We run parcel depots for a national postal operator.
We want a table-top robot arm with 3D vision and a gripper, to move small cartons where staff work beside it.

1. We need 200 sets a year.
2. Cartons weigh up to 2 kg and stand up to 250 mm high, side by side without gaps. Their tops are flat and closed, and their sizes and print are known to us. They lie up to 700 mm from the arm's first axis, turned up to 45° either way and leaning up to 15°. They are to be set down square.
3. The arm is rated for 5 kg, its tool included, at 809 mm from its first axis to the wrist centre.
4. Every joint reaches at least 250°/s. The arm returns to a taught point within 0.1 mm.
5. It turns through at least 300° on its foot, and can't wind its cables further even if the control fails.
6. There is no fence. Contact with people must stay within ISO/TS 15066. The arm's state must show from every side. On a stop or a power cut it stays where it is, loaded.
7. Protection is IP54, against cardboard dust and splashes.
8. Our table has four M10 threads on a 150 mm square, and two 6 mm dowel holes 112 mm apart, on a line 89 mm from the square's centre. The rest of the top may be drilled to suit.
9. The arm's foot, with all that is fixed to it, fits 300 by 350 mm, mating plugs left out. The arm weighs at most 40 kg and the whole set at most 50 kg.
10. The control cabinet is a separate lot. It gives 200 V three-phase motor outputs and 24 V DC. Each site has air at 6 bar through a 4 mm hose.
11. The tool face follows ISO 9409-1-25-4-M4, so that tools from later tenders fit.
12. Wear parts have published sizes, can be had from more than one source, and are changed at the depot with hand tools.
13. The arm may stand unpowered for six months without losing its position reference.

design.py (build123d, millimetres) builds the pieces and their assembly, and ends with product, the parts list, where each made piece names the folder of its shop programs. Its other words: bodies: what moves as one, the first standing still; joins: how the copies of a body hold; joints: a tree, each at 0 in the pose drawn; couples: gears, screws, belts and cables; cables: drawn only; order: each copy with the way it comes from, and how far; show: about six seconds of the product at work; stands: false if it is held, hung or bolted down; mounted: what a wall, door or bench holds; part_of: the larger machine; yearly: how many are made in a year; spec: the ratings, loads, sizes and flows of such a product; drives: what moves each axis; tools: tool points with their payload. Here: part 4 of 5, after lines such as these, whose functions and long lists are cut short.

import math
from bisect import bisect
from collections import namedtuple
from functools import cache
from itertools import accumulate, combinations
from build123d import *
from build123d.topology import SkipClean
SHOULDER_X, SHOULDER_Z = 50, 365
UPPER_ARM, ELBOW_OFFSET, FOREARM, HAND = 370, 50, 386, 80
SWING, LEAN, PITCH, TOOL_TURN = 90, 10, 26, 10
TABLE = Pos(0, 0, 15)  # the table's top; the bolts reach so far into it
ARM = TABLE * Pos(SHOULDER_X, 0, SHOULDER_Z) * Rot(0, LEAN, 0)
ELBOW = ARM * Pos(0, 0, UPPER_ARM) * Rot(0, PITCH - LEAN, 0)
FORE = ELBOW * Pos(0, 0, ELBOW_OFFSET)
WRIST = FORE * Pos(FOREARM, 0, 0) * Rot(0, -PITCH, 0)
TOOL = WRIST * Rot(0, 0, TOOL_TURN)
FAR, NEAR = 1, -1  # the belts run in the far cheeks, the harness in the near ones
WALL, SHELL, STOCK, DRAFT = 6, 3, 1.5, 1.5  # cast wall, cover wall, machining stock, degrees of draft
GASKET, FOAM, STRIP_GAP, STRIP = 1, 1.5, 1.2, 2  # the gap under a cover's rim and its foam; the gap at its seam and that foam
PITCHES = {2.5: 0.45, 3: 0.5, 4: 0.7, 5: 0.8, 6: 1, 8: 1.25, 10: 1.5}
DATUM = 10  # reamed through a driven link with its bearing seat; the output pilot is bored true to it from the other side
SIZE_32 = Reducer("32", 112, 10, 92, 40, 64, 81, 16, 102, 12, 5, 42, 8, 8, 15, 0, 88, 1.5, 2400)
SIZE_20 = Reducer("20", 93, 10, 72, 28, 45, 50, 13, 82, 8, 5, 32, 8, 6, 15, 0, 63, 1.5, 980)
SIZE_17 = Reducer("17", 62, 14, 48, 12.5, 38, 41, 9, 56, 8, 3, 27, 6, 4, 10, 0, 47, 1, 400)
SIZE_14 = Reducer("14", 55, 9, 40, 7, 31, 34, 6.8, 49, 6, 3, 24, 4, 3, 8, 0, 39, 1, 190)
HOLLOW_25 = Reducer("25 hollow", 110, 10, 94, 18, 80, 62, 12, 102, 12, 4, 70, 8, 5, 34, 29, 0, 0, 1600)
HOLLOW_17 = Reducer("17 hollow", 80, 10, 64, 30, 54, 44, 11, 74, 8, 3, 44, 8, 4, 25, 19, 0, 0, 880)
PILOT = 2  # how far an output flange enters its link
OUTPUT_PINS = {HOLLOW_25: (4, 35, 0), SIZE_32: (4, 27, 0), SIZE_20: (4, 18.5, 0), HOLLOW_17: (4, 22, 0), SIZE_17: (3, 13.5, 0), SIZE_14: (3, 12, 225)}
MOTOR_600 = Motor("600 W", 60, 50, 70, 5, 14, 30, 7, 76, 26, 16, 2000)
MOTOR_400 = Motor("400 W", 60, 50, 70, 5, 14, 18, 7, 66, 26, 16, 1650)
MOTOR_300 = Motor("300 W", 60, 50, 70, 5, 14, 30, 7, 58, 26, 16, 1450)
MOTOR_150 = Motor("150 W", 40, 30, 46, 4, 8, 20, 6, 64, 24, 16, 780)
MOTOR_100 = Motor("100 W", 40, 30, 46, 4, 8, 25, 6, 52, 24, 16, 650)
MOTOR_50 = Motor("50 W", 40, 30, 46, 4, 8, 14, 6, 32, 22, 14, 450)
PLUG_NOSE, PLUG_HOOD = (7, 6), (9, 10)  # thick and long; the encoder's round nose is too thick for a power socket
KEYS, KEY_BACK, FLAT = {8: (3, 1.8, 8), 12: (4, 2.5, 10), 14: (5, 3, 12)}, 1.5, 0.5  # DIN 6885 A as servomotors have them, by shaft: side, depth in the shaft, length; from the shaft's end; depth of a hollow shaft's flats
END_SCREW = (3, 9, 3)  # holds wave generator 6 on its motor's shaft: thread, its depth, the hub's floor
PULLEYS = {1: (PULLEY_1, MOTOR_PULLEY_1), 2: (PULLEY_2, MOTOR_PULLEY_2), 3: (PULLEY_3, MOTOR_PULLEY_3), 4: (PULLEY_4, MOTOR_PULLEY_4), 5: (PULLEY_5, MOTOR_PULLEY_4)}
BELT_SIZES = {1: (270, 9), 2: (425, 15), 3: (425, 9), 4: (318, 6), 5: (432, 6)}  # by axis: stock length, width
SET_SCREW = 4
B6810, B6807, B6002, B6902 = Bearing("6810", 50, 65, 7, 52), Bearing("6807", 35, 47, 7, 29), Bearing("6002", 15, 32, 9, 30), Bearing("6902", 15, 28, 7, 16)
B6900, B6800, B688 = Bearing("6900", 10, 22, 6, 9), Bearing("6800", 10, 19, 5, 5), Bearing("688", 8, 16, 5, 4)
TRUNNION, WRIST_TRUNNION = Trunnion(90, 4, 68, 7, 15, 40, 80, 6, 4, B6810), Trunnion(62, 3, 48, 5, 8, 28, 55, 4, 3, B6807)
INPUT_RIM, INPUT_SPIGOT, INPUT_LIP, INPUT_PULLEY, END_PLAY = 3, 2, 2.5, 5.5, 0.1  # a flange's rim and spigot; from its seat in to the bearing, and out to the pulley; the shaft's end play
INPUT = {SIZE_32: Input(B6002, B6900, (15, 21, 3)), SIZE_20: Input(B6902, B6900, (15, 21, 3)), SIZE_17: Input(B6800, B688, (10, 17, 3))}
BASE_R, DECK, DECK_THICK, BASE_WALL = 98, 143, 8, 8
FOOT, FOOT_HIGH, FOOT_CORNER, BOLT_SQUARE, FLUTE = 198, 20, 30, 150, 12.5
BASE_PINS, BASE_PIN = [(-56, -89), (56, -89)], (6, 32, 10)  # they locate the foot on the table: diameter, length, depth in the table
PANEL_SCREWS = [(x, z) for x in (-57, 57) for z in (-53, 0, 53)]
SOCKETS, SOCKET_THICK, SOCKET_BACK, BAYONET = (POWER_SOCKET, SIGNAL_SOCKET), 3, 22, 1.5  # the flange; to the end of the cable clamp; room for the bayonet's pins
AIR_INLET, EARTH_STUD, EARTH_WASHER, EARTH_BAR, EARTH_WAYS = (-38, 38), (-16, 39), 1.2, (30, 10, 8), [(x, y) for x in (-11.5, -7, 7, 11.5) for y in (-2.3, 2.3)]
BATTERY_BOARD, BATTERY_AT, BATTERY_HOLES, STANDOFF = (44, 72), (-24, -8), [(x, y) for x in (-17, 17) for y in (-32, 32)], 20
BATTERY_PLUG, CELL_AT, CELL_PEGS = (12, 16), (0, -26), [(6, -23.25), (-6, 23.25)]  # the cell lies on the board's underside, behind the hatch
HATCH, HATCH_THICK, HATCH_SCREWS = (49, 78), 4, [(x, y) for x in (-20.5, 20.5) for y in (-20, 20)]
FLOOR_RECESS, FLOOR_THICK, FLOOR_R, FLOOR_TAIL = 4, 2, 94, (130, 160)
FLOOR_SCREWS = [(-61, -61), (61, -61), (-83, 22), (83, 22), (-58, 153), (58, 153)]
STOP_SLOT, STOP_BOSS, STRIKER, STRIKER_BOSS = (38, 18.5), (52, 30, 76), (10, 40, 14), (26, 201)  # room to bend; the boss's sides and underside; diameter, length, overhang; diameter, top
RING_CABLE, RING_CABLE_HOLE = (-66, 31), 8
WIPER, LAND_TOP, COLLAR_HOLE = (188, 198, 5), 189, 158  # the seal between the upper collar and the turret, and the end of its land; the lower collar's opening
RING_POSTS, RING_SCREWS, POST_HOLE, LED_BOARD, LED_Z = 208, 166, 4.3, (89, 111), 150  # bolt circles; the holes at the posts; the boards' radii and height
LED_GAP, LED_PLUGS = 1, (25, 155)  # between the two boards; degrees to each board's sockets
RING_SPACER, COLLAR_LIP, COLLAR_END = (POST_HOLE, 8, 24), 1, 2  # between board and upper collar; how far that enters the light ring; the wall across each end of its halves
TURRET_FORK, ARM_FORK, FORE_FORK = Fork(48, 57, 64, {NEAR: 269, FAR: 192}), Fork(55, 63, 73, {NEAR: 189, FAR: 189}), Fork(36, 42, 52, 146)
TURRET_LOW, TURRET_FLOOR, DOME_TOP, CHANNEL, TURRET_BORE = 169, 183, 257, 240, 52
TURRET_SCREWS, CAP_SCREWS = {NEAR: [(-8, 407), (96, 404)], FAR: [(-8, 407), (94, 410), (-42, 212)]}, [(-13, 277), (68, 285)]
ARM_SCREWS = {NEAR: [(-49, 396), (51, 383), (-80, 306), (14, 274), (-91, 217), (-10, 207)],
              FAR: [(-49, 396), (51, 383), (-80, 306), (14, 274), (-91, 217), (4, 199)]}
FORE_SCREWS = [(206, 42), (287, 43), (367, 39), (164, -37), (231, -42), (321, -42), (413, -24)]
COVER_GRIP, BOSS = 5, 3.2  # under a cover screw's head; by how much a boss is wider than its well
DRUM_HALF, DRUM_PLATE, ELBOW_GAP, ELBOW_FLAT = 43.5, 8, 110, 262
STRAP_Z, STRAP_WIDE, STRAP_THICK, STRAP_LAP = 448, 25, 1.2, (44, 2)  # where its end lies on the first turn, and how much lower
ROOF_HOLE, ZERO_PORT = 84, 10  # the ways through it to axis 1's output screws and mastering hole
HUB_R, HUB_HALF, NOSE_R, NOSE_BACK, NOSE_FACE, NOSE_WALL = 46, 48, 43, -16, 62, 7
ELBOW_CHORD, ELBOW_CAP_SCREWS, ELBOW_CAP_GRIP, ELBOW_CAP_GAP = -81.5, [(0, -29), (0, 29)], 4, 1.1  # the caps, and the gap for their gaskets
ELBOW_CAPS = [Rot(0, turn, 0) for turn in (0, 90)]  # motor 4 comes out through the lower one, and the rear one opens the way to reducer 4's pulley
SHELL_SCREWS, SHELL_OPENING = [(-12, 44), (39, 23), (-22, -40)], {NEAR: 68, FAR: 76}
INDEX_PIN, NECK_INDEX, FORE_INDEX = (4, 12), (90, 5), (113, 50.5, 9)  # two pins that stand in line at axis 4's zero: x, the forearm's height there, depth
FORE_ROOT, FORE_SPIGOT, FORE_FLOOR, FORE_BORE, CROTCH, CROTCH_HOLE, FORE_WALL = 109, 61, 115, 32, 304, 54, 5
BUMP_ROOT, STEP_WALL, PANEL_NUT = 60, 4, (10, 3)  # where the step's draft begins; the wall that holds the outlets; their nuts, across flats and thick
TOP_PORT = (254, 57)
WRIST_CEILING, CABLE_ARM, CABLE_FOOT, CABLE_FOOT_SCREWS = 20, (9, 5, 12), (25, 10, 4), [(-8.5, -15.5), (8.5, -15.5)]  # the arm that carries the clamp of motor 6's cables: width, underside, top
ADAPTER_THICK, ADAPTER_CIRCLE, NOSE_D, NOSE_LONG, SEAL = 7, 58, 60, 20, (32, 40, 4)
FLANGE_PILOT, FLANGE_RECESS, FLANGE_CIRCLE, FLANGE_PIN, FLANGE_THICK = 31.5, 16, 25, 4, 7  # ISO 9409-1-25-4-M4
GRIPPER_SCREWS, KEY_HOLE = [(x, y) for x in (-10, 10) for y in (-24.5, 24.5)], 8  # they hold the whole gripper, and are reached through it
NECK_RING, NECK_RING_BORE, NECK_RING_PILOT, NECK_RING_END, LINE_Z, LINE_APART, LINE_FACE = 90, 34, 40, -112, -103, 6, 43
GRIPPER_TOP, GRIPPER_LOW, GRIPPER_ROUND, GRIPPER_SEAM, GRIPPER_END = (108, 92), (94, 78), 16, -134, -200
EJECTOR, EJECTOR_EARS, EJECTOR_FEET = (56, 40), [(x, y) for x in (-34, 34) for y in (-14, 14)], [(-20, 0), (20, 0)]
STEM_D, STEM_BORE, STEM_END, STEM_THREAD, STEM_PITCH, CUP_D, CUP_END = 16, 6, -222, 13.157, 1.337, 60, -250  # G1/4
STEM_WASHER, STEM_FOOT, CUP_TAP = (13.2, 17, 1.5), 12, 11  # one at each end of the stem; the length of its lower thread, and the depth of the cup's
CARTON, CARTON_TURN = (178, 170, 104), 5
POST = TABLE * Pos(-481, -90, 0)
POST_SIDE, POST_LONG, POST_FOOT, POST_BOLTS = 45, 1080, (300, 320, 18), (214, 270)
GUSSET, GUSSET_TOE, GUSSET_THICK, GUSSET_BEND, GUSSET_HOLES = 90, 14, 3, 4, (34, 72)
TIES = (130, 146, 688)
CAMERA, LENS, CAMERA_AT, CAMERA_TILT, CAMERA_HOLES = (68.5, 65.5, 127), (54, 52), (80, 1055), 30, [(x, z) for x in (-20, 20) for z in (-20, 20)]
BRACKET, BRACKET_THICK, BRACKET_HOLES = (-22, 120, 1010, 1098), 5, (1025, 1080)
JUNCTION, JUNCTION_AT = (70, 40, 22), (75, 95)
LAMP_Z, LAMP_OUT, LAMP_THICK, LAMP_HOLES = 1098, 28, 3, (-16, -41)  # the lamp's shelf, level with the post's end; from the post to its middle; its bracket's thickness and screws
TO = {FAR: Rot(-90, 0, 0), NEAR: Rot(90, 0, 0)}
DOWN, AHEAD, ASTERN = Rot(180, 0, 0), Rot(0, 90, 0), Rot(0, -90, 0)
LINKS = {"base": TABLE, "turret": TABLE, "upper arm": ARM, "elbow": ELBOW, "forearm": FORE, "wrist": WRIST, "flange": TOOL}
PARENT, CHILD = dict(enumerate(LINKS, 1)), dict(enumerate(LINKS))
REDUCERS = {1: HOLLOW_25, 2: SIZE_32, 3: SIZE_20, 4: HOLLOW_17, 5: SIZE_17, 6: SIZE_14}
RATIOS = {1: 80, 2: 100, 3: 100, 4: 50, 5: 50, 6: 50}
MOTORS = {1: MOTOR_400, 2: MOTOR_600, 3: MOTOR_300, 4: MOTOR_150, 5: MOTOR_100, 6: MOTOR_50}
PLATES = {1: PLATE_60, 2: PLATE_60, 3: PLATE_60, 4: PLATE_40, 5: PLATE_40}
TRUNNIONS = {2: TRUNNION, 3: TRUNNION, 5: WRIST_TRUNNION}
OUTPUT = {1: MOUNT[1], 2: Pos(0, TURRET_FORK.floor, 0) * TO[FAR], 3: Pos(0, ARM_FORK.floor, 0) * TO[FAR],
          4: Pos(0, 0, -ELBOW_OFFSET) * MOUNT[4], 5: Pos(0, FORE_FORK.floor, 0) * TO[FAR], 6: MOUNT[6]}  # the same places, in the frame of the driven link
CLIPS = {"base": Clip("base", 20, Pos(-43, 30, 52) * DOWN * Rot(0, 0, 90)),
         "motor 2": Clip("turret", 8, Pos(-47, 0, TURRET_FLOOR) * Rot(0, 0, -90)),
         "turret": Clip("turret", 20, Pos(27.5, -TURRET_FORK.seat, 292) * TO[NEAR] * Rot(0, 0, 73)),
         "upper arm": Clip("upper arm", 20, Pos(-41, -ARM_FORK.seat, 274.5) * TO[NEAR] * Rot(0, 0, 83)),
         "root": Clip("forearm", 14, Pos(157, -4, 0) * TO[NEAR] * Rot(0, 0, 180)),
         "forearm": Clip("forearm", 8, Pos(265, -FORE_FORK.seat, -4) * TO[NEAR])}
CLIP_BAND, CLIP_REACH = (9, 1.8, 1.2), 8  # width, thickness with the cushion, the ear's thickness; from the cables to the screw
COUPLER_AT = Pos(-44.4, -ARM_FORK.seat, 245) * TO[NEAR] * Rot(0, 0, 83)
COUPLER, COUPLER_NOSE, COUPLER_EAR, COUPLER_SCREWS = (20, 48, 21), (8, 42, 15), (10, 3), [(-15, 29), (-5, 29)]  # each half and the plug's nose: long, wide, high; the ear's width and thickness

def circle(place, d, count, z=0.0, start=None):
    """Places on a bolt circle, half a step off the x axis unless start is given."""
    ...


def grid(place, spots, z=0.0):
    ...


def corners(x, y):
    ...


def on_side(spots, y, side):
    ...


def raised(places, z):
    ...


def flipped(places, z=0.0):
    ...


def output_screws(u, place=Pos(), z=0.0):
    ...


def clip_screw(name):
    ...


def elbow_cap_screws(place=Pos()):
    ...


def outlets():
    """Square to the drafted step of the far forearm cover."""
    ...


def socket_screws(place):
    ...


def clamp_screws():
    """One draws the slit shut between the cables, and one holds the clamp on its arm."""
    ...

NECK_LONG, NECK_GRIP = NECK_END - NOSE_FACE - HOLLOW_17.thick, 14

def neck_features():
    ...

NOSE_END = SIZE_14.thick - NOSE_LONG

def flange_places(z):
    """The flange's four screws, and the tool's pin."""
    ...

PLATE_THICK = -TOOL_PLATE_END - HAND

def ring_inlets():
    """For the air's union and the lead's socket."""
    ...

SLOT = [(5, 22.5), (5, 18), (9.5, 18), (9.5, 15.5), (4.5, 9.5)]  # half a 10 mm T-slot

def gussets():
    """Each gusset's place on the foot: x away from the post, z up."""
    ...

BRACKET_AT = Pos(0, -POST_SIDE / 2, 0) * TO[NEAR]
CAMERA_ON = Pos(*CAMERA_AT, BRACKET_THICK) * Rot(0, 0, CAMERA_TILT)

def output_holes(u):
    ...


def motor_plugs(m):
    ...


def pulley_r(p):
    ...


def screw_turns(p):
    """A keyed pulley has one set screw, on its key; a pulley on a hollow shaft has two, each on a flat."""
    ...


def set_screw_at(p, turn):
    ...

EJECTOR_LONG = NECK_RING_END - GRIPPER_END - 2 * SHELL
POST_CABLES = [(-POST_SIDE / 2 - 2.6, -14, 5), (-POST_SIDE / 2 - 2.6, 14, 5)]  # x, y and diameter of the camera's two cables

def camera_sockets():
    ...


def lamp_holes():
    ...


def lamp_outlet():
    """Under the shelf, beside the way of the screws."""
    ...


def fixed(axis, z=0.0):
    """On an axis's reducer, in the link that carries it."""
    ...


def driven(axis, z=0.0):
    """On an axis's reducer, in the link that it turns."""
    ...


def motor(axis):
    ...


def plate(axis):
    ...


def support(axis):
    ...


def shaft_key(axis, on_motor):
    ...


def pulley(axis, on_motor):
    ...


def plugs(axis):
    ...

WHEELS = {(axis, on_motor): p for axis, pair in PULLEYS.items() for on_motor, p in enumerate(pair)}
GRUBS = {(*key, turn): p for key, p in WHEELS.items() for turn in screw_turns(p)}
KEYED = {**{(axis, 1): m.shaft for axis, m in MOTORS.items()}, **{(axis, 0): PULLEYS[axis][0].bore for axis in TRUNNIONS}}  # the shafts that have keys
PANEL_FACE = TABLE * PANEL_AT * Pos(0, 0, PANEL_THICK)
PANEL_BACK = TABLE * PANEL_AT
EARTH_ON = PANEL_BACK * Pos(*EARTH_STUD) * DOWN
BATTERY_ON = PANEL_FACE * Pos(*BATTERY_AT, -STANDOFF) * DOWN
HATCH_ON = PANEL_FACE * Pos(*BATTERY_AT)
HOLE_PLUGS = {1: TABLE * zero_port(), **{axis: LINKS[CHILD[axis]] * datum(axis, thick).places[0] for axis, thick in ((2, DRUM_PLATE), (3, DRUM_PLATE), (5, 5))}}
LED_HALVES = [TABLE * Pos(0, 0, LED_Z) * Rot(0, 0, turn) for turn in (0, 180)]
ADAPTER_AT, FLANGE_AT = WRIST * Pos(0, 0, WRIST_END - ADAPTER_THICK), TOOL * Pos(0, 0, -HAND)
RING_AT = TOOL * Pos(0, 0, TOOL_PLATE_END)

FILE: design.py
INDEX_PINS = [fixed(4) * neck_features()[-1].places[0] * Pos(0, 0, -NECK_INDEX[1]), FORE * Pos(FORE_INDEX[0], 0, FORE_INDEX[1] - FORE_INDEX[2])]
UNIONS, TOOL_SOCKETS = zip([FORE * place for place in outlets()], [RING_AT * place for place in ring_inlets()])
EJECTOR_AT, STEM_AT = TOOL * Pos(0, 0, NECK_RING_END - SHELL), TOOL * Pos(0, 0, GRIPPER_END + SHELL)
FOOT_TOP = POST * Pos(0, 0, POST_FOOT[2])
CAMERA_PLACE, JUNCTION_PLACE = POST * BRACKET_AT * CAMERA_ON, FOOT_TOP * Pos(*JUNCTION_AT)
POST_FACES = [[POST * place * Pos(0, 0, z) * AHEAD * Rot(0, 0, 90) for z in GUSSET_HOLES] for place in gussets()]
BRACKET_FACES = grid(POST * BRACKET_AT, [(0, z) for z in BRACKET_HOLES])
LAMP_ON = POST * Pos(0, POST_SIDE / 2, LAMP_Z)
LAMP_FACES = [LAMP_ON * place for place in lamp_holes()]
SLOT_NUTS = raised([*sum(POST_FACES, []), *BRACKET_FACES, *LAMP_FACES], SLOT[1][1] - SLOT[0][1])
SIDES = {NEAR: "Near", FAR: "Far"}

# ---------------------------------------------------------------- screws, by what they hold
# Those in metal, and the set screws, go in with medium thread locker, which also seals the holes that are tapped through
# Liquid locker cracks PC-ABS, so those that pass through a moulding go in dry instead, and a nylon patch all round the thread locks and seals them
Screw = namedtuple("Screw", "kind d long")
Fixing = namedtuple("Fixing", "body screw places")
SCREW_NAMES = {"ISO4762": "Cap screw M", "ISO7380": "Button screw M", "TAPPING": "Tapping screw "}


def cap(d, long):
    return Screw("ISO4762", d, long)


def button(d, long):
    return Screw("ISO7380", d, long)


def tapping(d, long):
    return Screw("TAPPING", d, long)


def drive_fixings(axis, rim_screw, output_screw, output_grip):
    """The screws of one axis: reducer, output, motor, motor plate and trunnion."""
    u, m, parent = REDUCERS[axis], MOTORS[axis], PARENT[axis]
    rim = circle(fixed(axis), u.circle, u.bolts)
    heads = raised(rim, u.thick + INPUT_RIM) if axis in TRUNNIONS else flipped(rim, {1: 0, 4: -NECK_GRIP, 6: NOSE_END + 3.2}[axis])
    outputs = [FLANGE_AT * place for place in flange_places(3.2)[0]] if axis == 6 else flipped(output_screws(u, driven(axis)), -u.reach - output_grip)
    found = {"reducer": Fixing(parent, rim_screw, heads), "output": Fixing(CHILD[axis], output_screw, outputs),
             "motor": Fixing(parent, cap(m.screw, 10 if m in (MOTOR_100, MOTOR_150) else 12), flipped(circle(motor(axis), m.circle, 4), -m.flange))}
    if axis in PLATES:
        p, slots = PLATES[axis], grid(plate(axis), corners(*PLATES[axis].slots))
        found["plate"] = Fixing(parent, cap(p.screw, p.thick + 2 * p.screw), flipped(slots) if axis == 1 else raised(slots, p.thick))
    if axis in TRUNNIONS:
        t = TRUNNIONS[axis]
        found["trunnion"] = Fixing(parent, cap(t.bolt, 12 if t == TRUNNION else 8), circle(support(axis), t.circle, t.bolts, t.thick))
    return {f"{what} {axis}": fixing for what, fixing in found.items()}


def cover_fixing(body, screw, spots, fork, side):
    return Fixing(body, screw, [LINKS[body] * place for place in on_side(spots, fork.seat + GASKET + COVER_GRIP, side)])


FIXINGS = {
    **drive_fixings(1, cap(4, 16), cap(5, 20), TURRET_FLOOR - TURRET_LOW - PILOT),
    **drive_fixings(2, button(5, 20), cap(8, 20), DRUM_PLATE),
    **drive_fixings(3, button(5, 20), cap(6, 20), DRUM_PLATE),
    **drive_fixings(4, cap(3, 30), cap(4, 20), FORE_FLOOR - OUTPUT[4].position.X - HOLLOW_17.reach),
    **drive_fixings(5, button(3, 22), cap(4, 12), 5),
    **drive_fixings(6, cap(3, 22), cap(3, 10), 0),
    "generator": Fixing("motor 6", cap(END_SCREW[0], 10), [motor(6) * Pos(0, 0, MOTOR_50.nose + END_SCREW[2])]),
    "table": Fixing("base", cap(10, 35), grid(TABLE, corners(BOLT_SQUARE / 2, BOLT_SQUARE / 2), FOOT_HIGH)),
    "floor": Fixing("base", button(3, 8), flipped(grid(TABLE, FLOOR_SCREWS, FLOOR_RECESS - FLOOR_THICK))),
    "panel": Fixing("base", cap(4, 12), grid(PANEL_FACE, PANEL_SCREWS)),
    "sockets": Fixing("base", cap(3, 6), flipped(socket_screws(PANEL_BACK), -SOCKET_THICK)),
    "earth": Fixing("base", cap(4, 14), raised([EARTH_ON], EARTH_WASHER + EARTH_BAR[2])),
    "battery": Fixing("base", button(3, 8), grid(BATTERY_ON, BATTERY_HOLES, 1.6)),
    "hatch": Fixing("base", cap(3, 8), grid(HATCH_ON, HATCH_SCREWS, HATCH_THICK)),
    "collars": Fixing("base", tapping(3.9, 38), flipped(circle(TABLE, RING_POSTS, 4, LED_Z - SHELL))),
    "ring": Fixing("base", cap(4, 10), circle(TABLE, RING_SCREWS, 4, DECK + SHELL, 0)),
    **{f"{name} clip": Fixing(clip.link, cap(4, 8), [LINKS[clip.link] * clip_screw(name) * Pos(0, 0, CLIP_BAND[2])]) for name, clip in CLIPS.items()},
    "harness socket": Fixing("upper arm", cap(4, 12), grid(ARM * COUPLER_AT, COUPLER_SCREWS, COUPLER_EAR[1])),
    **{f"elbow cap {k}": Fixing("elbow", cap(3, 10), raised(elbow_cap_screws(ELBOW * place), ELBOW_CAP_GRIP)) for k, place in enumerate(ELBOW_CAPS, 1)},
    "cable arm": Fixing("wrist", cap(3, 10), flipped(grid(WRIST, CABLE_FOOT_SCREWS, WRIST_CEILING - CABLE_FOOT[2]))),
    "clamp slit": Fixing("wrist", tapping(2.9, 13), [WRIST * clamp_screws()[0]]),
    "cable clamp": Fixing("wrist", tapping(2.9, 13), [WRIST * clamp_screws()[1]]),
    **{f"{SIDES[side]} turret cover": cover_fixing("turret", cap(4, 14), TURRET_SCREWS[side], TURRET_FORK, side) for side in SIDES},
    **{f"{SIDES[side]} cap ears": cover_fixing("turret", cap(4, 14), CAP_SCREWS, TURRET_FORK, side) for side in SIDES},
    **{f"{SIDES[side]} arm cover": cover_fixing("upper arm", cap(4, 14), ARM_SCREWS[side], ARM_FORK, side) for side in SIDES},
    **{f"{SIDES[side]} forearm cover": cover_fixing("forearm", cap(3, 12), FORE_SCREWS, FORE_FORK, side) for side in SIDES},
    **{f"{SIDES[side]} elbow shell": Fixing("elbow", button(3, 8), [ELBOW * place for place in on_side(SHELL_SCREWS, HUB_HALF + 3, side)]) for side in SIDES},
    "top port": Fixing("forearm", button(5, 8), [FORE * Pos(TOP_PORT[0], 0, TOP_PORT[1])]),
    "adapter": Fixing("wrist", cap(3, 10), circle(ADAPTER_AT * DOWN, ADAPTER_CIRCLE, 6, -3.2, 0)),
    "tool plate": Fixing("flange", cap(4, 16), circle(FLANGE_AT * DOWN, FLANGE_CIRCLE, 4, PLATE_THICK - 6.5, 0)),
    "gripper ring": Fixing("flange", cap(4, 20), grid(TOOL * Pos(0, 0, NECK_RING_END) * DOWN, GRIPPER_SCREWS, -4.5)),
    "ejector": Fixing("flange", cap(3, 12), flipped(grid(EJECTOR_AT, EJECTOR_EARS), -4)),
    "gripper shell": Fixing("flange", button(3, 8), flipped(grid(STEM_AT, EJECTOR_FEET), -SHELL)),
    "post foot": Fixing("base", cap(12, 30), grid(FOOT_TOP, corners(POST_BOLTS[0] / 2, POST_BOLTS[1] / 2))),
    "gusset feet": Fixing("base", cap(6, 12), [POST * place * Pos(x, 0, GUSSET_THICK) for place in gussets() for x in GUSSET_HOLES]),
    **{f"gusset {k}": Fixing("base", cap(6, 12), raised(faces, GUSSET_THICK)) for k, faces in enumerate(POST_FACES, 1)},
    "bracket": Fixing("base", cap(6, 16), raised(BRACKET_FACES, BRACKET_THICK)),
    "camera": Fixing("base", cap(4, 12), flipped(grid(CAMERA_PLACE, CAMERA_HOLES), -BRACKET_THICK)),
    "post lamp": Fixing("base", cap(6, 12), raised(LAMP_FACES, LAMP_THICK)),
    "junction box": Fixing("base", cap(4, 10), grid(JUNCTION_PLACE, [(way * (JUNCTION[0] / 2 + 5), 0) for way in (1, -1)], 3)),
}


def screw_places(screw):
    return [place for fixing in FIXINGS.values() if fixing.screw == screw for place in fixing.places]


def screw_name(screw):
    return f"{SCREW_NAMES[screw.kind]}{screw.d}x{screw.long}"


def numbered(pieces):
    """Copy names for the entries of a table of piece names, counted in its order."""
    names = list(pieces.values())
    return {key: f"{name}-{names[:k + 1].count(name)}" for k, (key, name) in enumerate(pieces.items())}


def copies(name, count):
    return [f"{name}-{k}" for k in range(1, count + 1)]


SCREW_COPIES = numbered({(key, k): screw_name(fixing.screw) for key, fixing in FIXINGS.items() for k in range(len(fixing.places))})
SCREWS = {key: [SCREW_COPIES[key, k] for k in range(len(fixing.places))] for key, fixing in FIXINGS.items()}


# ================================================================ harness
def xyz(thing):
    return [round(v, 3) for v in (thing.position if isinstance(thing, Location) else thing)]


def on(body, *points):
    return [(body, (LINKS[body] * Pos(*p)).position) for p in points]


def leaving(body, place, length):
    """The first two corners of a cable that leaves a place along its z."""
    return [(body, place.position), (body, (place * Pos(0, 0, length)).position)]


def cable(d, finish, way, radius=16):
    """Straight from corner to corner, and bent round at each."""
    through = [(way[0][0], way[0][1], (way[1][1] - way[0][1]).normalized())]
    for (_, before), (body, corner), (_, after) in zip(way, way[1:], way[2:]):
        a, b = (corner - before).normalized(), (after - corner).normalized()
        back = radius * math.tan(math.radians(a.get_angle(b)) / 2)
        through += [(body, corner - a * back, a), (body, corner + b * back, b)] if back > 1.5 else [(body, corner, (a + b).normalized())]
    through.append((way[-1][0], way[-1][1], through[-1][2]))
    return {"d": d, "finish": finish, "through": [[body, xyz(p), xyz(heading)] for body, p, heading in through]}


TRUNK = [*on("base", (-43, 100, 40.2), (-43, 0, 40.2), (0, 0, 40.2)),
         *on("turret", (0, 0, 184), (-32, -28, 206), (-18, -72, 210), (20, -75, 268), (SHOULDER_X, -78, SHOULDER_Z)),
         *on("upper arm", (0, -14, 0), (-30, -14, 90), (-45, -45, 160), (-48, -82, 215), (-38, -86, 300), (0, -84, UPPER_ARM)),
         *on("elbow", (0, -4, 0), (4, 0, ELBOW_OFFSET)),
         *on("forearm", (118, 0, 0), (142, -12.8, 0), (170, -12.8, 0))]
LANE_ROLL, TO_COUPLER = 34, 12  # the trunk's turn about itself at the start; how many of its corners lie before the harness socket


def lane(k, across, up, corners):
    """One cable's way from socket k, beside the trunk's middle, as far as so many of the trunk's corners."""
    middle = from_socket(k, 0, 0, 18) + TRUNK
    headings = [(b[1] - a[1]).normalized() for a, b in zip(middle, middle[1:])]
    shift = Plane((0, 0, 0), x_dir=(1, 0, 0), z_dir=headings[0]).from_local_coords(Vector(across, up).rotate(Axis.Z, LANE_ROLL))
    way = []
    for (body, corner), a, b in zip(middle[:corners + 2], headings[:1] + headings, headings + headings[-1:]):
        shift -= a * (shift.dot(b) / (1 + a.dot(b)))
        way.append((body, corner + shift))
        shift -= b * shift.dot(b)
    return way


def parted(way):
    """A way through the upper arm as two: up to the harness socket, and on from its plug."""
    lower, upper = way[:TO_COUPLER + 2], way[TO_COUPLER + 2:]
    run = Axis(lower[-1][1], upper[0][1] - lower[-1][1])
    back, front = (("upper arm", run.intersect(Plane(ARM * COUPLER_AT * Pos(end * COUPLER[0], 0) * AHEAD))) for end in (-1, 1))
    return [[*lower, back], [front, *upper]]


def from_socket(k, across, up, length=12):
    """Socket 0 has the motors' and brakes' power, socket 1 the signals and 24 V."""
    return leaving("base", PANEL_BACK * Pos(*SOCKETS[k].at, -SOCKET_BACK) * DOWN * Pos(across, up), length)


def to_plug(axis, k, length):
    """Into the side of a hood, or on the wrist's motor into its end."""
    outlet = Pos(0, 0, -PLUG_HOOD[1]) * DOWN if axis == 6 else Pos(0, PLUG_HOOD[0] / 2, -PLUG_HOOD[1] / 2) * TO[FAR]
    return leaving(PARENT[axis], plugs(axis)[k] * outlet, length)[::-1]


# From the forearm's clip, motor 6's cables make one loose turn round axis 5 to the wrist's clamp. Each is about 400 long there, and twists by less than 360 degrees a metre
WRIST_LOOPS = [on("forearm", (290, -57.8, -2.5), (336, -57.8, 30), (401, -57.8, 30), (417, -61, 6), (394, -63, -31), (314, -65, -31), (314, -67, 16)),
               on("forearm", (291.5, -57.8, -6.5), (337.5, -57.8, 25.5), (398.5, -57.8, 25.5), (411.5, -61, 6), (391.5, -63, -26.5), (319, -65, -26.5), (319, -67, 10))]
# By axis, for the power and the encoder cable: its lane, the corners of the trunk that it follows, its own corners after them, and the straight before its plug.
BRANCHES = {1: [((5, 9), 0, [], 22), ((5, 9), 0, [], 18)],
            2: [((0, 7.3), 3, on("turret", (-7, -3, 178), (-16, 24, 194), (-45.5, 22, 188.8), (-45.5, -50, 188.8)), 28),
                ((4.2, 7.1), 3, on("turret", (-8, 4, 173), (-14, 29, 192), (-49.5, 27, 189), (-49.5, -50, 188.8)), 36)],
            3: [((-4.6, -4.8), 13, on("upper arm", (-9, -72, 277), (-19, -63, 207), (-23, -55, 184)), 30), ((-6.7, -0.5), 13, on("upper arm", (-6, -79, 277), (-3, -74, 254), (-29, -44, 181)), 22)],
            4: [((4.6, -4.8), 15, [], 24), ((6.7, -0.5), 15, [], 24)],
            5: [((2.6, 0), 19, [], 10), ((3.1, 4), 19, [], 10)],
            6: [((-2.6, 0), 19, on("forearm", (178, -25, -10), (201, -47, -12), (245, -57.8, -2.5)) + WRIST_LOOPS[0], 37),
                ((-3.1, 4), 19, on("forearm", (183, -31, -27), (219, -52, -14), (245, -57.8, -6.5)) + WRIST_LOOPS[1], 37)]}
MOTOR_LINES = [(5, "orange rubber"), (3, "green rubber")]
TOOL_LINES = [(4, "grey rubber", (0, -3.8)), (3, "black rubber", (0, 3.1))]  # air, and 24 V with signals


def harness():
    runs = []
    for axis, leads in BRANCHES.items():
        for k, ((d, finish), (place, follows, own, straight)) in enumerate(zip(MOTOR_LINES, leads)):
            way = lane(k, *place, follows) + own + to_plug(axis, k, straight)
            runs += [cable(d, finish, length) for length in (parted(way) if follows > TO_COUPLER else [way])]
    inlet = PANEL_FACE * Pos(*AIR_INLET)
    for k, ((d, finish, place), outlet, ring) in enumerate(zip(TOOL_LINES, outlets(), ring_inlets())):
        way = lane(1, *place, len(TRUNK))
        way[:2] = way[:2] if k else leaving("base", inlet * Pos(0, 0, -8) * DOWN, 30)
        runs += [cable(d, finish, length) for length in parted(way + leaving("forearm", FORE * outlet * Pos(0, 0, -8) * DOWN, 74)[::-1])]
        aside = (LINE_APART, -LINE_APART)[k]
        loop = on("wrist", (42 - 7 * k, 74, -50 - 2 * k), (76, 54 + aside, -68), (87, 37 + aside, -88)) + leaving("flange", RING_AT * ring * Pos(0, 0, 11), 19)[::-1]
        runs.append(cable(d, finish, leaving("forearm", FORE * outlet * Pos(0, 0, 11), 134) + loop))
        runs.append(cable(d, finish, leaving("flange", RING_AT * ring * Pos(0, 0, -8) * DOWN, 27) + on("flange", (-2, aside, NECK_RING_END - SHELL))))
    led_plug = lambda half, k: LED_HALVES[half] * Rot(0, 0, LED_PLUGS[k]) * Pos(LED_BOARD[0] + 2, 0, 3) * ASTERN
    runs.append(cable(3, "black rubber", from_socket(1, -9, -6) + on("base", (-50, 110, 78), (-50, 48, 78), (*RING_CABLE, 108), (*RING_CABLE, LED_Z + 4)) + leaving("base", led_plug(0, 1), 0)[:1], 10))
    runs.append(cable(3, "black rubber", leaving("base", led_plug(0, 0), 12) + on("base", (80, 0, LED_Z + 3)) + leaving("base", led_plug(1, 1), 12)[::-1], 10))
    runs.append(cable(4, "red rubber", from_socket(1, 9, -6, 22) + leaving("base", BATTERY_ON * Pos(*BATTERY_PLUG, 1.6), 26)[::-1]))
    for (d, way, straight), place in zip(((2.4, 1, 22), (4.5, 2, 30)), ((-12, 0), (-9, -9))):  # the earth wire, and the sleeved earth cores of the motors
        runs.append(cable(d, "yellow rubber", from_socket(0, *place, straight - 12) + leaving("base", EARTH_ON * Pos(*EARTH_WAYS[way], EARTH_WASHER + EARTH_BAR[2]), straight)[::-1], 3.1 * d))
    runs.append(cable(4, "black rubber", leaving("base", inlet * Pos(0, 0, 11), 30) + on("base", (104, 215, 128), (176, 230, 2)), 24))
    for (x, y, d), socket, finish in zip(POST_CABLES, camera_sockets(), ("blue rubber", "black rubber")):
        down = [("base", (POST * Pos(*p)).position) for p in ((-70, y, 1150), (x, y, 1000), (x, y, 116), (x - 14, 52 + y, 112 - y / 2), (40, 58 + y / 2, 104))]
        runs.append(cable(d, finish, leaving("base", CAMERA_PLACE * socket * Pos(0, 0, 12), 45) + down + leaving("base", JUNCTION_PLACE * Pos(y, 0, JUNCTION[2]), 34)[::-1]))
    slot = [("base", (POST * Pos(*p)).position) for p in ((0, 36, 1020), (0, 15, 985), (0, 15, 185), (0, 40, 165))]  # the lamp's cable lies in the post's slot
    runs.append(cable(5, "grey rubber", leaving("base", LAMP_ON * lamp_outlet(), 40) + slot + leaving("base", JUNCTION_PLACE * Pos(0, 0, JUNCTION[2]), 70)[::-1]))
    return runs


# ================================================================ parts list
CAST, BAR, SHEET, MOULDED = "aluminium A356", "aluminium 6061-T6", "aluminium 5052-H32", "PC-ABS"  # the foundry heat-treats the castings to T6
WHITE, BLUE, BLACK = "#e6e3da paint", "#2f78ad paint", "black paint"
MADE = {
    **dict.fromkeys(("Base", "Turret", "Upper arm", "Forearm"), (CAST, WHITE)),
    "Elbow housing": (CAST, "aluminium"), "Wrist body": (CAST, "silver paint"),
    **{f"{side} {link} cover": (MOULDED, BLUE if link == "forearm" else WHITE) for link in ("turret", "arm", "forearm") for side in SIDES.values()},
    **dict.fromkeys(("Lower collar", "Near elbow shell", "Far elbow shell", "Elbow cap"), (MOULDED, BLUE)),
    **dict.fromkeys(("Upper collar", "Rear turret cap", "Front turret cap"), ("PA12", BLUE)),
    "Battery hatch": ("PA12", BLACK), **dict.fromkeys(("Wrist cable arm", "Wrist cable clamp"), ("PA12", "white plastic")),
    **dict.fromkeys(("Near turret gasket", "Far turret gasket", "Near arm gasket", "Far arm gasket", "Forearm gasket", "Elbow gasket", "Panel gasket", "Hatch gasket", "Collar gasket"), ("foam", "grey foam")),
    **{f"{side} {link} strip": ("foam", "grey foam") for link in ("turret", "arm") for side in SIDES.values()},
    "Floor plate": ("galvanised steel DX51D", "zinc steel"),
    **dict.fromkeys(("Connector panel", "Gusset", "Camera bracket"), (SHEET, "aluminium")),
    **dict.fromkeys(("Trunnion", "Wrist trunnion", "Input flange 32", "Input flange 20", "Input flange 17", "Motor plate 60", "Motor plate 40", "Motor adapter", "Wrist nose",
                     "Tool plate", "Stem", "Post foot"), (BAR, "aluminium")),
    **dict.fromkeys(("Neck", "Gripper ring"), (BAR, "black anodised")),
    **dict.fromkeys(("Base cable tube", "Elbow cable tube"), ("acetal (POM)", "white plastic")),
    **dict.fromkeys(("LED board", "Battery board"), ("FR4", "green")),
    "Light ring": ("acrylic", "white plastic"), "Tool flange": ("stainless steel 303", "stainless steel"), "Post": ("aluminium 6063-T6", "aluminium"),
    "Stop pin": ("stainless steel 304", "stainless steel"), "Gripper cap": (MOULDED, BLACK), "Gripper shell": (MOULDED, "#8d8a90 paint"),
}
REDUCER_PARTS = ("Circular spline", "Output bearing", "Flexspline", "Wave generator")
MOTOR_PARTS = {"Stator": ("aluminium", "black paint"), "Winding": ("copper", "copper"), "Rotor": ("steel", "steel"), "Brake": ("steel", "black paint"), "Encoder": ("plastic", "red plastic")}
SHARES = {HOLLOW_25: (49, 14, 24, 13), SIZE_32: (18, 34, 20, 28), SIZE_20: (32, 40, 14, 14), HOLLOW_17: (43, 21, 20, 16), SIZE_17: (45, 12, 20, 23), SIZE_14: (52, 9, 22, 17),
          MOTOR_600: (16, 32, 23, 27, 2), MOTOR_400: (16, 30, 22, 30, 2), MOTOR_300: (15, 28, 22, 33, 2), MOTOR_150: (19, 25, 23, 30, 3), MOTOR_100: (19, 21, 21, 36, 3),
          MOTOR_50: (18, 15, 18, 46, 3)}  # per cent of a unit's mass
BELT_NAMES = {1: "Base belt", 2: "Shoulder belt", 3: "Elbow belt", 4: "Roll belt", 5: "Wrist belt"}
# By axis: travel from the pose, degrees a second, and N m rated and peak, none over what the motor gives at 72 % or what the reducer bears
AXES = {1: ((-170 - SWING, 170 - SWING), 360, 63, 137), 2: ((-95 - LEAN, 135 - LEAN), 300, 137, 204), 3: ((-180 - PITCH + LEAN, 65 - PITCH + LEAN), 330, 52, 107),
        4: ((-200, 200), 500, 16, 34), 5: ((PITCH - 215, PITCH + 35), 500, 11, 23), 6: ((-2700 - TOOL_TURN, 2700 - TOOL_TURN), 800, 4.9, 12)}


def bought(name, material, finish, grams=None, **more):
    return {"bought": name, "material": material, "finish": finish, **({"grams": round(grams, 1)} if grams else {}), **more}


def threads(places, d, depth, male=False, pitch=None):
    return [{"male": male, "d": d, "pitch": pitch or PITCHES[d], "from": xyz(place), "to": xyz(place * Pos(0, 0, -depth))} for place in places]


def pulley_name(p):
    return f"{'Pulley' if p.flanged else 'Motor pulley'} {p.teeth} T bore {p.bore}"


def key_name(d):
    return "Key {0}x{0}x{2}".format(*KEYS[d])

def drive_pieces():
    pieces = {}
    for axis, u in REDUCERS.items():
    
        unit, m = f"strain wave reducer size {u.name}, {RATIOS[axis]}:1, sealed, with crossed-roller output bearing" + " for a tilting moment of 240 N m" * (axis == 1), MOTORS[axis]
        servo = f"AC servomotor 200 V {m.name}, {m.frame} frame, keyed shaft {m.shaft} x {m.nose} with oil seal, {6000 if m.frame == 60 else 7000} rpm at most, with 24 V brake and absolute encoder"
        pieces |= {f"{part} {u.name}": bought(unit, "steel", "steel", share * u.grams / 100) for part, share in zip(REDUCER_PARTS, SHARES[u])}
        pieces[f"Flexspline {u.name}"]["threads"] = threads(output_holes(u), u.out_bolt, u.hub)
        pieces |= {f"{part} {m.name}": bought(servo, *look, share * m.grams / 100)
                   for (part, look), share in zip(MOTOR_PARTS.items(), SHARES[m])}
        pieces |= {} if u.hollow else {f"O-ring {u.name}": {"bought": f"ORING {u.o_ring}x{u.cord}"}}
        pieces[f"Output dowel {OUTPUT_PINS[u][0]}"] = {"bought": f"ISO2338 {OUTPUT_PINS[u][0]}x{2 * OUTPUT_PINS[u][0]}"}
    pieces[f"Rotor {MOTOR_50.name}"]["threads"] = threads([Pos(0, 0, MOTOR_50.nose)], *END_SCREW[:2])
    for p in WHEELS.values():
        kind = f"timing pulley HTD {p.pitch}M, {p.teeth} teeth, {p.width} wide, {'with' if p.flanged else 'without'} flanges, bore {p.bore}" + " with keyway" * (p.bore in KEYS)
        holes = [Rot(0, 0, turn) * Pos(pulley_r(p), 0, p.width / 2) * AHEAD for turn in screw_turns(p)]
        pieces[pulley_name(p)] = bought(kind, "aluminium", "aluminium", threads=threads(holes, p.screw, pulley_r(p) - p.bore / 2))
        pieces[f"Set screw M{p.screw}x{SET_SCREW}"] = {"bought": f"ISO4026 M{p.screw}x{SET_SCREW}"}
    pieces |= {key_name(d): bought("parallel key DIN 6885 A {0} x {0} x {2}".format(*size), "steel", "steel") for d, size in KEYS.items()}
    pieces |= {name: bought("timing belt HTD {1}-{0}M-{2}".format(PULLEYS[axis][0].pitch, *BELT_SIZES[axis]), "rubber", "black rubber") for axis, name in BELT_NAMES.items()}
    pieces |= {f"Shaft seal {seal[0]}": bought("rotary shaft seal {} x {} x {}".format(*seal), "rubber NBR", "black rubber") for *_, seal in INPUT.values()}
    for ring, share in (("Inner", 0.4), ("Outer", 0.6)):
        pieces |= {f"{ring} ring {b.name}": bought(f"ball bearing {b.name}-2RS, {b.bore} x {b.outside} x {b.width}", "steel", "steel", share * b.grams) for b in (B6810, B6807, B6002, B6902, B6900, B6800, B688)}
    return pieces


BOUGHT = {
    **drive_pieces(),
    **{screw_name(f.screw): {"bought": f"{f.screw.kind} {'M' * (f.screw.kind != 'TAPPING')}{f.screw.d}x{f.screw.long}"} for f in FIXINGS.values()},
    **{screw_name(s): {"bought": f"{s.kind} M{s.d}x{s.long}", "hosted": True} for s in (FIXINGS["table"].screw, FIXINGS["post foot"].screw)},  # into the table
    "Power plug": bought("keyed motor plug with latch and cable clamp, 6 poles, 300 V 16 A", "plastic", "black plastic"),
    "Small power plug": bought("keyed motor plug with latch and cable clamp, 6 poles, 300 V 6 A", "plastic", "black plastic"),
    "Encoder plug": bought("round keyed encoder plug with latch and cable clamp, 7 poles", "plastic", "black plastic"),
    "Power socket": bought("keyed flange socket MIL-DTL-26482 size 24-31 with cable clamp, 31 poles, 600 V 13 A", "aluminium", "nickel", 90),
    "Signal socket": bought("keyed flange socket MIL-DTL-26482 size 20-41 with cable clamp, 41 poles, 7.5 A", "aluminium", "nickel", 65),
    "Toothed washer": bought("toothed lock washer DIN 6798 A 4.3", "steel", "zinc steel"), "Earth bar": bought("earth terminal bar, 8 ways of 2.5 mm2, for an M4 screw", "brass", "nickel"),
    "Standoff": {"bought": f"STANDOFF M3x{STANDOFF}"},
    "Air inlet": bought("push-in bulkhead union for 4 mm hose, M8", "brass", "nickel", threads=threads([Pos()], 8, 8, True)),
    "Air outlet": bought("push-in bulkhead union for 4 mm hose, M8 x 1", "brass", "nickel", threads=threads([Pos()], 8, 8, True, 1)),
    "Tool socket": bought("M8 x 1 panel socket, 4 poles, 24 V 2 A", "brass", "nickel", threads=threads([Pos()], 8, 8, True, 1)),
    "Panel nut": bought("panel nut M8 x 1", "brass", "nickel", threads=threads([Pos()], 8, PANEL_NUT[1], pitch=1)),
    "Striker": bought("hardened dowel pin ISO 8734, {} x {}".format(*STRIKER), "steel", "steel"),
    "Base dowel": {"bought": "ISO2338 {}x{}".format(*BASE_PIN)}, "Index pin": {"bought": "ISO2338 {}x{}".format(*INDEX_PIN)},
    "Turret seal": bought("split rotary wiper seal with a scarf joint, {} x {} x {}".format(*WIPER), "rubber NBR", "black rubber"),
    "Ring spacer": bought("spacer sleeve {} x {} x {}".format(*RING_SPACER), "PA6", "white plastic"),
    "Harness socket": bought("keyed modular socket with cable clamp, 56 poles, 300 V 8 A, and a 4 mm air coupling", "plastic", "black plastic", 35),
    "Harness plug": bought("keyed modular plug with latch and cable clamp, 56 poles, 300 V 8 A, and a 4 mm air coupling", "plastic", "black plastic", 35),
    "Roof plug": bought(f"dished rubber blind grommet for an {ROOF_HOLE} hole", "rubber", "white rubber"),
    **{f"Hole plug {d}": bought(f"rubber blanking plug for a {d} hole", "rubber", "white rubber") for d in (DATUM, TRUNNION.bolt, WRIST_TRUNNION.bolt)},
    **dict.fromkeys(("Shell sealant", "Short sealant", "Floor sealant"), bought("bead of elastic polyurethane seam sealant", "polyurethane rubber", "grey rubber")),
    "Grommet": bought(f"rubber grommet for an {RING_CABLE_HOLE} hole and a 3 cable", "rubber", "black rubber"),
    **{f"Cable clip {clip.d}": bought(f"cushioned P-clip DIN 3016-1, {clip.d} x {CLIP_BAND[0]}", "steel", "zinc steel", 3 + clip.d / 4) for clip in CLIPS.values()},
    "Sealing washer": bought("sealing washer G1/4, {} x {} x {}".format(*STEM_WASHER), "PA6", "white plastic"),
    "Post cap": bought(f"end cap with a ribbed peg for a {POST_SIDE} x {POST_SIDE} profile", "PA6", "black plastic"),
    "Blanking plug": bought(f"rubber blind grommet for a {CROTCH_HOLE} hole", "rubber", "white rubber"),
    "Strap": bought(f"hook-and-loop strap {STRAP_WIDE} wide", "fabric", "#23232e fabric", flexible=True),
    "Adapter dowel": {"bought": "ISO2338 3x10"}, "Flange dowel": {"bought": f"ISO2338 {FLANGE_PIN}x8"},
    "Lip seal": bought("rotary shaft seal {} x {} x {}".format(*SEAL), "rubber NBR", "black rubber"),
    "Ejector": bought("compact vacuum ejector in an aluminium body, with vacuum switch and a valve that is open without current, IP65, 6 bar, 24 V 2 W", "aluminium", "black anodised", 300,
                      threads=threads(flipped(grid(Pos(), EJECTOR_FEET), -EJECTOR_LONG), 3, 8) + threads(flipped([Pos()], -EJECTOR_LONG), STEM_THREAD, 13, pitch=STEM_PITCH)),
    "Suction cup": bought(f"suction cup {CUP_D} with female thread G1/4", "silicone", "white silicone", threads=threads([Pos()], STEM_THREAD, CUP_TAP, pitch=STEM_PITCH)),
    "Carton": bought("carton {} x {} x {}".format(*CARTON), "card", "#b48c58 card", 130, prop=True),
    "Slot nut": bought("slot nut M6 for 10 mm slots", "steel", "zinc steel", threads=threads([Pos(0, 0, 3)], 6, 10)),
    "Camera": bought("smart camera with C-mount lens and cover, IP67, 24 V 13 W", "aluminium", "dark grey paint", 600, threads=threads(flipped(grid(Pos(), CAMERA_HOLES)), 4, 8)),
    "Junction box": bought("M12 junction box, network and 24 V 4 A, with three lamp outputs", "plastic", "grey plastic", 90),
    "Post lamp": bought("three-colour LED signal lamp with wall bracket, IP65, 24 V 0.1 A", "plastic", "white plastic", 150),
    "Cable tie": bought("cable tie 4 x 250", "PA6", "black plastic", flexible=True),
}

# ---------------------------------------------------------------- copies by axis
SPLINE, RACE, CUP, GENERATOR = ({axis: f"{part} {u.name}-1" for axis, u in REDUCERS.items()} for part in REDUCER_PARTS)
STATOR, WINDING, ROTOR, BRAKE, ENCODER = (numbered({axis: f"{part} {m.name}" for axis, m in MOTORS.items()}) for part in MOTOR_PARTS)
PLUG = numbered({(axis, k): plug.name for axis, m in MOTORS.items() for k, plug in enumerate(motor_plugs(m))})
PLUGS = {axis: [PLUG[axis, 0], PLUG[axis, 1]] for axis in MOTORS}
PLATE = numbered({axis: f"Motor plate {p.motor.frame}" for axis, p in PLATES.items()})
WHEEL, GRUB = numbered({key: pulley_name(p) for key, p in WHEELS.items()}), numbered({key: f"Set screw M{p.screw}x{SET_SCREW}" for key, p in GRUBS.items()})
KEY = numbered({key: key_name(d) for key, d in KEYED.items()})
DOWEL = numbered({axis: f"Output dowel {OUTPUT_PINS[u][0]}" for axis, u in REDUCERS.items()})
BELT = numbered(BELT_NAMES)
O_RING = {axis: f"O-ring {u.name}-1" for axis, u in REDUCERS.items() if not u.hollow}
LID = {axis: f"Input flange {REDUCERS[axis].name}-1" for axis in TRUNNIONS}
JOURNAL = numbered({axis: "Trunnion" if t == TRUNNION else "Wrist trunnion" for axis, t in TRUNNIONS.items()})
SUPPORT_IN, SUPPORT_OUT = (numbered({axis: f"{ring} ring {t.bearing.name}" for axis, t in TRUNNIONS.items()}) for ring in ("Inner", "Outer"))
INPUT_IN, INPUT_OUT = (numbered({axis: f"{ring} ring {INPUT[REDUCERS[axis]].bearing.name}" for axis in TRUNNIONS}) for ring in ("Inner", "Outer"))
PILOT_IN, PILOT_OUT = (numbered({axis: f"{ring} ring {INPUT[REDUCERS[axis]].pilot.name}" for axis in TRUNNIONS}) for ring in ("Inner", "Outer"))
INPUT_SEAL = numbered({axis: f"Shaft seal {INPUT[REDUCERS[axis]].seal[0]}" for axis in TRUNNIONS})
CLIP = numbered({name: f"Cable clip {clip.d}" for name, clip in CLIPS.items()})
HOLE_PLUG, ZERO_PLUG = numbered(dict.fromkeys(HOLE_PLUGS, f"Hole plug {DATUM}")), numbered({axis: f"Hole plug {t.bolt}" for axis, t in TRUNNIONS.items()})
TUBE = {1: "Base cable tube-1", 4: "Elbow cable tube-1"}
CASTING = dict(zip(LINKS, ("Base-1", "Turret-1", "Upper arm-1", "Elbow housing-1", "Forearm-1", "Wrist body-1", "Tool flange-1")))
GASKETS = {(link, side): f"Forearm gasket-{k}" if link == "forearm" else f"{name} {link} gasket-1" for link in ("turret", "arm", "forearm") for k, (side, name) in enumerate(SIDES.items(), 1)}
STRIPS = {(link, side): f"{SIDES[side]} {link} strip-1" for link, side in GASKETS if link != "forearm"}
COVERS = {(link, side): f"{SIDES[side]} {link} cover-1" for link, side in GASKETS}


def grubs(axis, on_motor):
    return [GRUB[axis, on_motor, turn] for turn in screw_turns(WHEELS[axis, on_motor])]


def bodies():
    covers = lambda link: [table[link, side] for table in (COVERS, GASKETS, STRIPS) for side in SIDES if (link, side) in table]
    found = {"base": [], "turret": [*covers("turret"), "Rear turret cap-1", "Front turret cap-1", "Roof plug-1", "Striker-1"],
             "upper arm": [*covers("arm"), "Harness socket-1", "Harness plug-1", "Strap-1"],
             "elbow": ["Near elbow shell-1", "Far elbow shell-1", "Shell sealant-1", "Short sealant-1", *copies("Elbow cap", 2), *copies("Elbow gasket", 2), "Neck-1", "Index pin-1"],
             "forearm": [*covers("forearm"), "Blanking plug-1", "Index pin-2", "Air outlet-1", "Tool socket-1", *copies("Panel nut", 2)],
             "wrist": ["Motor adapter-1", *copies("Adapter dowel", 2), "Wrist nose-1", "Lip seal-1", "Wrist cable arm-1", "Wrist cable clamp-1"],
             "flange": ["Flange dowel-1", "Tool plate-1", "Gripper ring-1", "Air outlet-2", "Tool socket-2", "Gripper cap-1", "Ejector-1", "Gripper shell-1", *copies("Sealing washer", 2), "Stem-1",
                        "Suction cup-1", "Carton-1"]}
    for link, casting in CASTING.items():
        found[link] = [casting, *found[link], *[CLIP[name] for name, clip in CLIPS.items() if clip.link == link]]
    for axis in REDUCERS:
        have = lambda *tables: [table[axis] for table in tables if axis in table]
        found[PARENT[axis]] += have(SPLINE, RACE, STATOR, WINDING, BRAKE, ENCODER, PLATE, BELT, O_RING, LID, INPUT_SEAL, JOURNAL, ZERO_PLUG, SUPPORT_IN, INPUT_OUT) + PLUGS[axis]
        found[CHILD[axis]] += have(CUP, DOWEL, TUBE, HOLE_PLUG, SUPPORT_OUT, PILOT_OUT)
        found[f"motor {axis}"] = [ROTOR[axis], KEY[axis, 1], *([WHEEL[axis, 1], *grubs(axis, 1)] if axis in PULLEYS else [GENERATOR[axis]])]
        if axis in PULLEYS:
            found[f"input {axis}"] = [*have(GENERATOR, INPUT_IN, PILOT_IN), WHEEL[axis, 0], *grubs(axis, 0), *[KEY[key] for key in KEY.keys() & {(axis, 0)}]]
    for key, fixing in FIXINGS.items():
        found[fixing.body] += SCREWS[key]
    return found


def heading(place, way=1):
    return [round(way * v, 6) + 0.0 for v in Plane(place).z_dir]


def axis_way(axis):
    """Axes 1 and 6 point up, 4 ahead, and the others to the far side."""
    return heading(fixed(axis), -1 if REDUCERS[axis].hollow else 1)


def joints():
    hinge = lambda name, axis, moves, place: {"name": name, "type": "hinge", "on": PARENT[axis], "moves": moves, "at": xyz(place), "axis": axis_way(axis)}
    return ([{**hinge(f"axis {axis}", axis, CHILD[axis], fixed(axis)), "range": list(AXES[axis][0])} for axis in AXES]
            + [hinge(f"input {axis}", axis, f"input {axis}", fixed(axis)) for axis in PULLEYS] + [hinge(f"motor {axis}", axis, f"motor {axis}", motor(axis)) for axis in MOTORS])


def couples():
    return ([{"follows": f"{'input' if axis in PULLEYS else 'motor'} {axis}", "drive": f"axis {axis}", "ratio": -ratio, "between": [GENERATOR[axis], CUP[axis]], "unit": True} for axis, ratio in RATIOS.items()]
            + [{"follows": f"motor {axis}", "drive": f"input {axis}", "between": [WHEEL[axis, 1], WHEEL[axis, 0]], "belt": BELT[axis]} for axis in PULLEYS])


def joins():
    pressed = [(plug, BRAKE[axis]) for axis in MOTORS for plug in PLUGS[axis]] + [("Harness plug-1", "Harness socket-1")]  # the plugs latch in their sockets
    for axis in TRUNNIONS:
        pressed += [(SUPPORT_IN[axis], JOURNAL[axis]), (INPUT_IN[axis], GENERATOR[axis]), (PILOT_IN[axis], GENERATOR[axis]), (INPUT_OUT[axis], LID[axis]), (INPUT_SEAL[axis], LID[axis])]
    pressed += [(DOWEL[axis], CASTING[CHILD[axis]]) for axis in REDUCERS] + [(name, "Base-1") for name in (*copies("Base dowel", 2), "Stop pin-1")]
    pressed += [(name, "Connector panel-1") for name in copies("Standoff", 4)] + [(name, "Wrist body-1") for name in copies("Adapter dowel", 2)]
    pressed += [("Flange dowel-1", "Tool plate-1"), ("Lip seal-1", "Wrist nose-1"), ("Striker-1", "Turret-1"), ("Index pin-1", "Neck-1"), ("Index pin-2", "Forearm-1")]
    pressed += [(name, CASTING[CHILD[axis]]) for axis, name in HOLE_PLUG.items()] + [(name, CASTING[PARENT[axis]]) for axis, name in ZERO_PLUG.items()]
    pressed += [("Roof plug-1", "Turret-1"), ("Blanking plug-1", "Forearm-1"), ("Grommet-1", "Base-1"), ("Post cap-1", "Post-1")]  # each also holds behind a lip or ribs
    stuck = [(strip, CASTING["turret" if link == "turret" else "upper arm"]) for (link, _), strip in STRIPS.items()] + [(GASKETS[key], cover) for key, cover in COVERS.items()]
    stuck += [("Hatch gasket-1", "Battery hatch-1"), *zip(copies("Elbow gasket", 2), copies("Elbow cap", 2)), *zip(copies("Collar gasket", 2), copies("Upper collar", 2))]
    stuck += [("Floor sealant-1", "Base-1"), ("Floor sealant-1", "Floor plate-1"), ("Shell sealant-1", "Neck-1"), *[(bead, f"{name} elbow shell-1") for bead in ("Shell sealant-1", "Short sealant-1") for name in SIDES.values()]]
    tied = [("Strap-1", "Upper arm-1"), *[(name, "Post-1") for name in copies("Cable tie", len(TIES))]]  # they close by hook and loop, and by a ratchet
    return [[*pair, how] for how, pairs in (("press", pressed), ("glue", stuck), ("tie", tied)) for pair in pairs]


# ================================================================ order of assembly
UP, UNDER = Pos(), DOWN


def put(names, place=None, travel=0, way=1):
    """A step: the copies come in along the z of a place, or against it."""
    return {"put": [names] if isinstance(names, str) else names, **({"from": heading(place, way), "travel": travel} if place else {})}


def screw(key, travel=60):
    return put(SCREWS[key], FIXINGS[key].places[0], travel)


def group(name, steps, place, travel, way=1):
    return [{"group": name, "steps": steps}, put("@" + name, place, travel, way)]


def reducer(axis):
    return [table[axis] for table in (SPLINE, RACE, CUP, GENERATOR)]


def dowelled(axis):
    """The driven link takes its dowel on the bench, so that no pressing force passes a reducer's bearing."""
    return [put(CASTING[CHILD[axis]]), put(DOWEL[axis], fixed(axis), 40)]


def keyed(axis, on_motor):
    return [put(KEY[axis, on_motor], shaft_key(axis, on_motor), 35)] if (axis, on_motor) in KEY else []


def wheel(axis, on_motor, place, travel):
    key, p = (axis, on_motor), WHEELS[axis, on_motor]
    return [put(WHEEL[key], place, travel), *[put(GRUB[(*key, turn)], pulley(*key) * set_screw_at(p, turn), 20) for turn in screw_turns(p)]]


def motor_unit(axis, mount):
    """A motor with its key, screwed to its plate or adapter."""
    return [put([table[axis] for table in (STATOR, WINDING, ROTOR, BRAKE, ENCODER)]), *keyed(axis, 1), put(mount, motor(axis), 40), screw(f"motor {axis}", 130)]


def plugged(axis):
    return put(PLUGS[axis], plugs(axis)[0], 40, -1)


def belted_motor(axis, travel, way):
    return [*group(f"motor unit {axis}", [*motor_unit(axis, PLATE[axis]), plugged(axis), *wheel(axis, 1, motor(axis), 30)], motor(axis), travel, way), screw(f"plate {axis}", travel)]


def wound(names, how="wound"):
    return {"put": names, "in_place": how}


def fork_joint(axis, *before_trunnion):
    """With the driven link between the cheeks: reducer from the far side, then its output screws and the trunnion from the near side."""
    out, back = fixed(axis), support(axis)
    lid = [put(LID[axis]), put([INPUT_IN[axis], INPUT_OUT[axis]], out, 15, -1), put(INPUT_SEAL[axis], out, 10)]
    unit = [put(reducer(axis)), put([PILOT_IN[axis], PILOT_OUT[axis]], out, 15, -1), put(O_RING[axis], out, 35), *group(f"input flange {axis}", lid, out, 45), *keyed(axis, 0), *wheel(axis, 0, out, 25)]
    return [put(HOLE_PLUG[axis], back, 140), *group(f"reducer {axis}", unit, out, 90), screw(f"reducer {axis}"), screw(f"output {axis}", 140), *before_trunnion,
            *group(f"trunnion {axis}", [put(JOURNAL[axis]), put([SUPPORT_IN[axis], SUPPORT_OUT[axis]], back, 15, -1)], back, 70), screw(f"trunnion {axis}"),
            put(ZERO_PLUG[axis], back, 15), wound([BELT[axis]])]


def hollow_reducer(axis):
    unit = [put(reducer(axis)), *wheel(axis, 0, fixed(axis), 20), put(TUBE[axis], fixed(axis), 70, -1)]
    return group(f"reducer {axis}", unit, fixed(axis), 70, -1)


def led_in(name, place, *corners):
    """A step: the copy comes in by several straight moves, given from its place outward in the frame of a place."""
    return {"put": [name], "path": [xyz((place * Pos(*b)).position - (place * Pos(*a)).position) for a, b in zip([(0, 0, 0), *corners], corners)]}


def clipped(name, travel):
    return [put(CLIP[name], LINKS[CLIPS[name].link] * CLIPS[name].place, travel), screw(f"{name} clip", travel)]
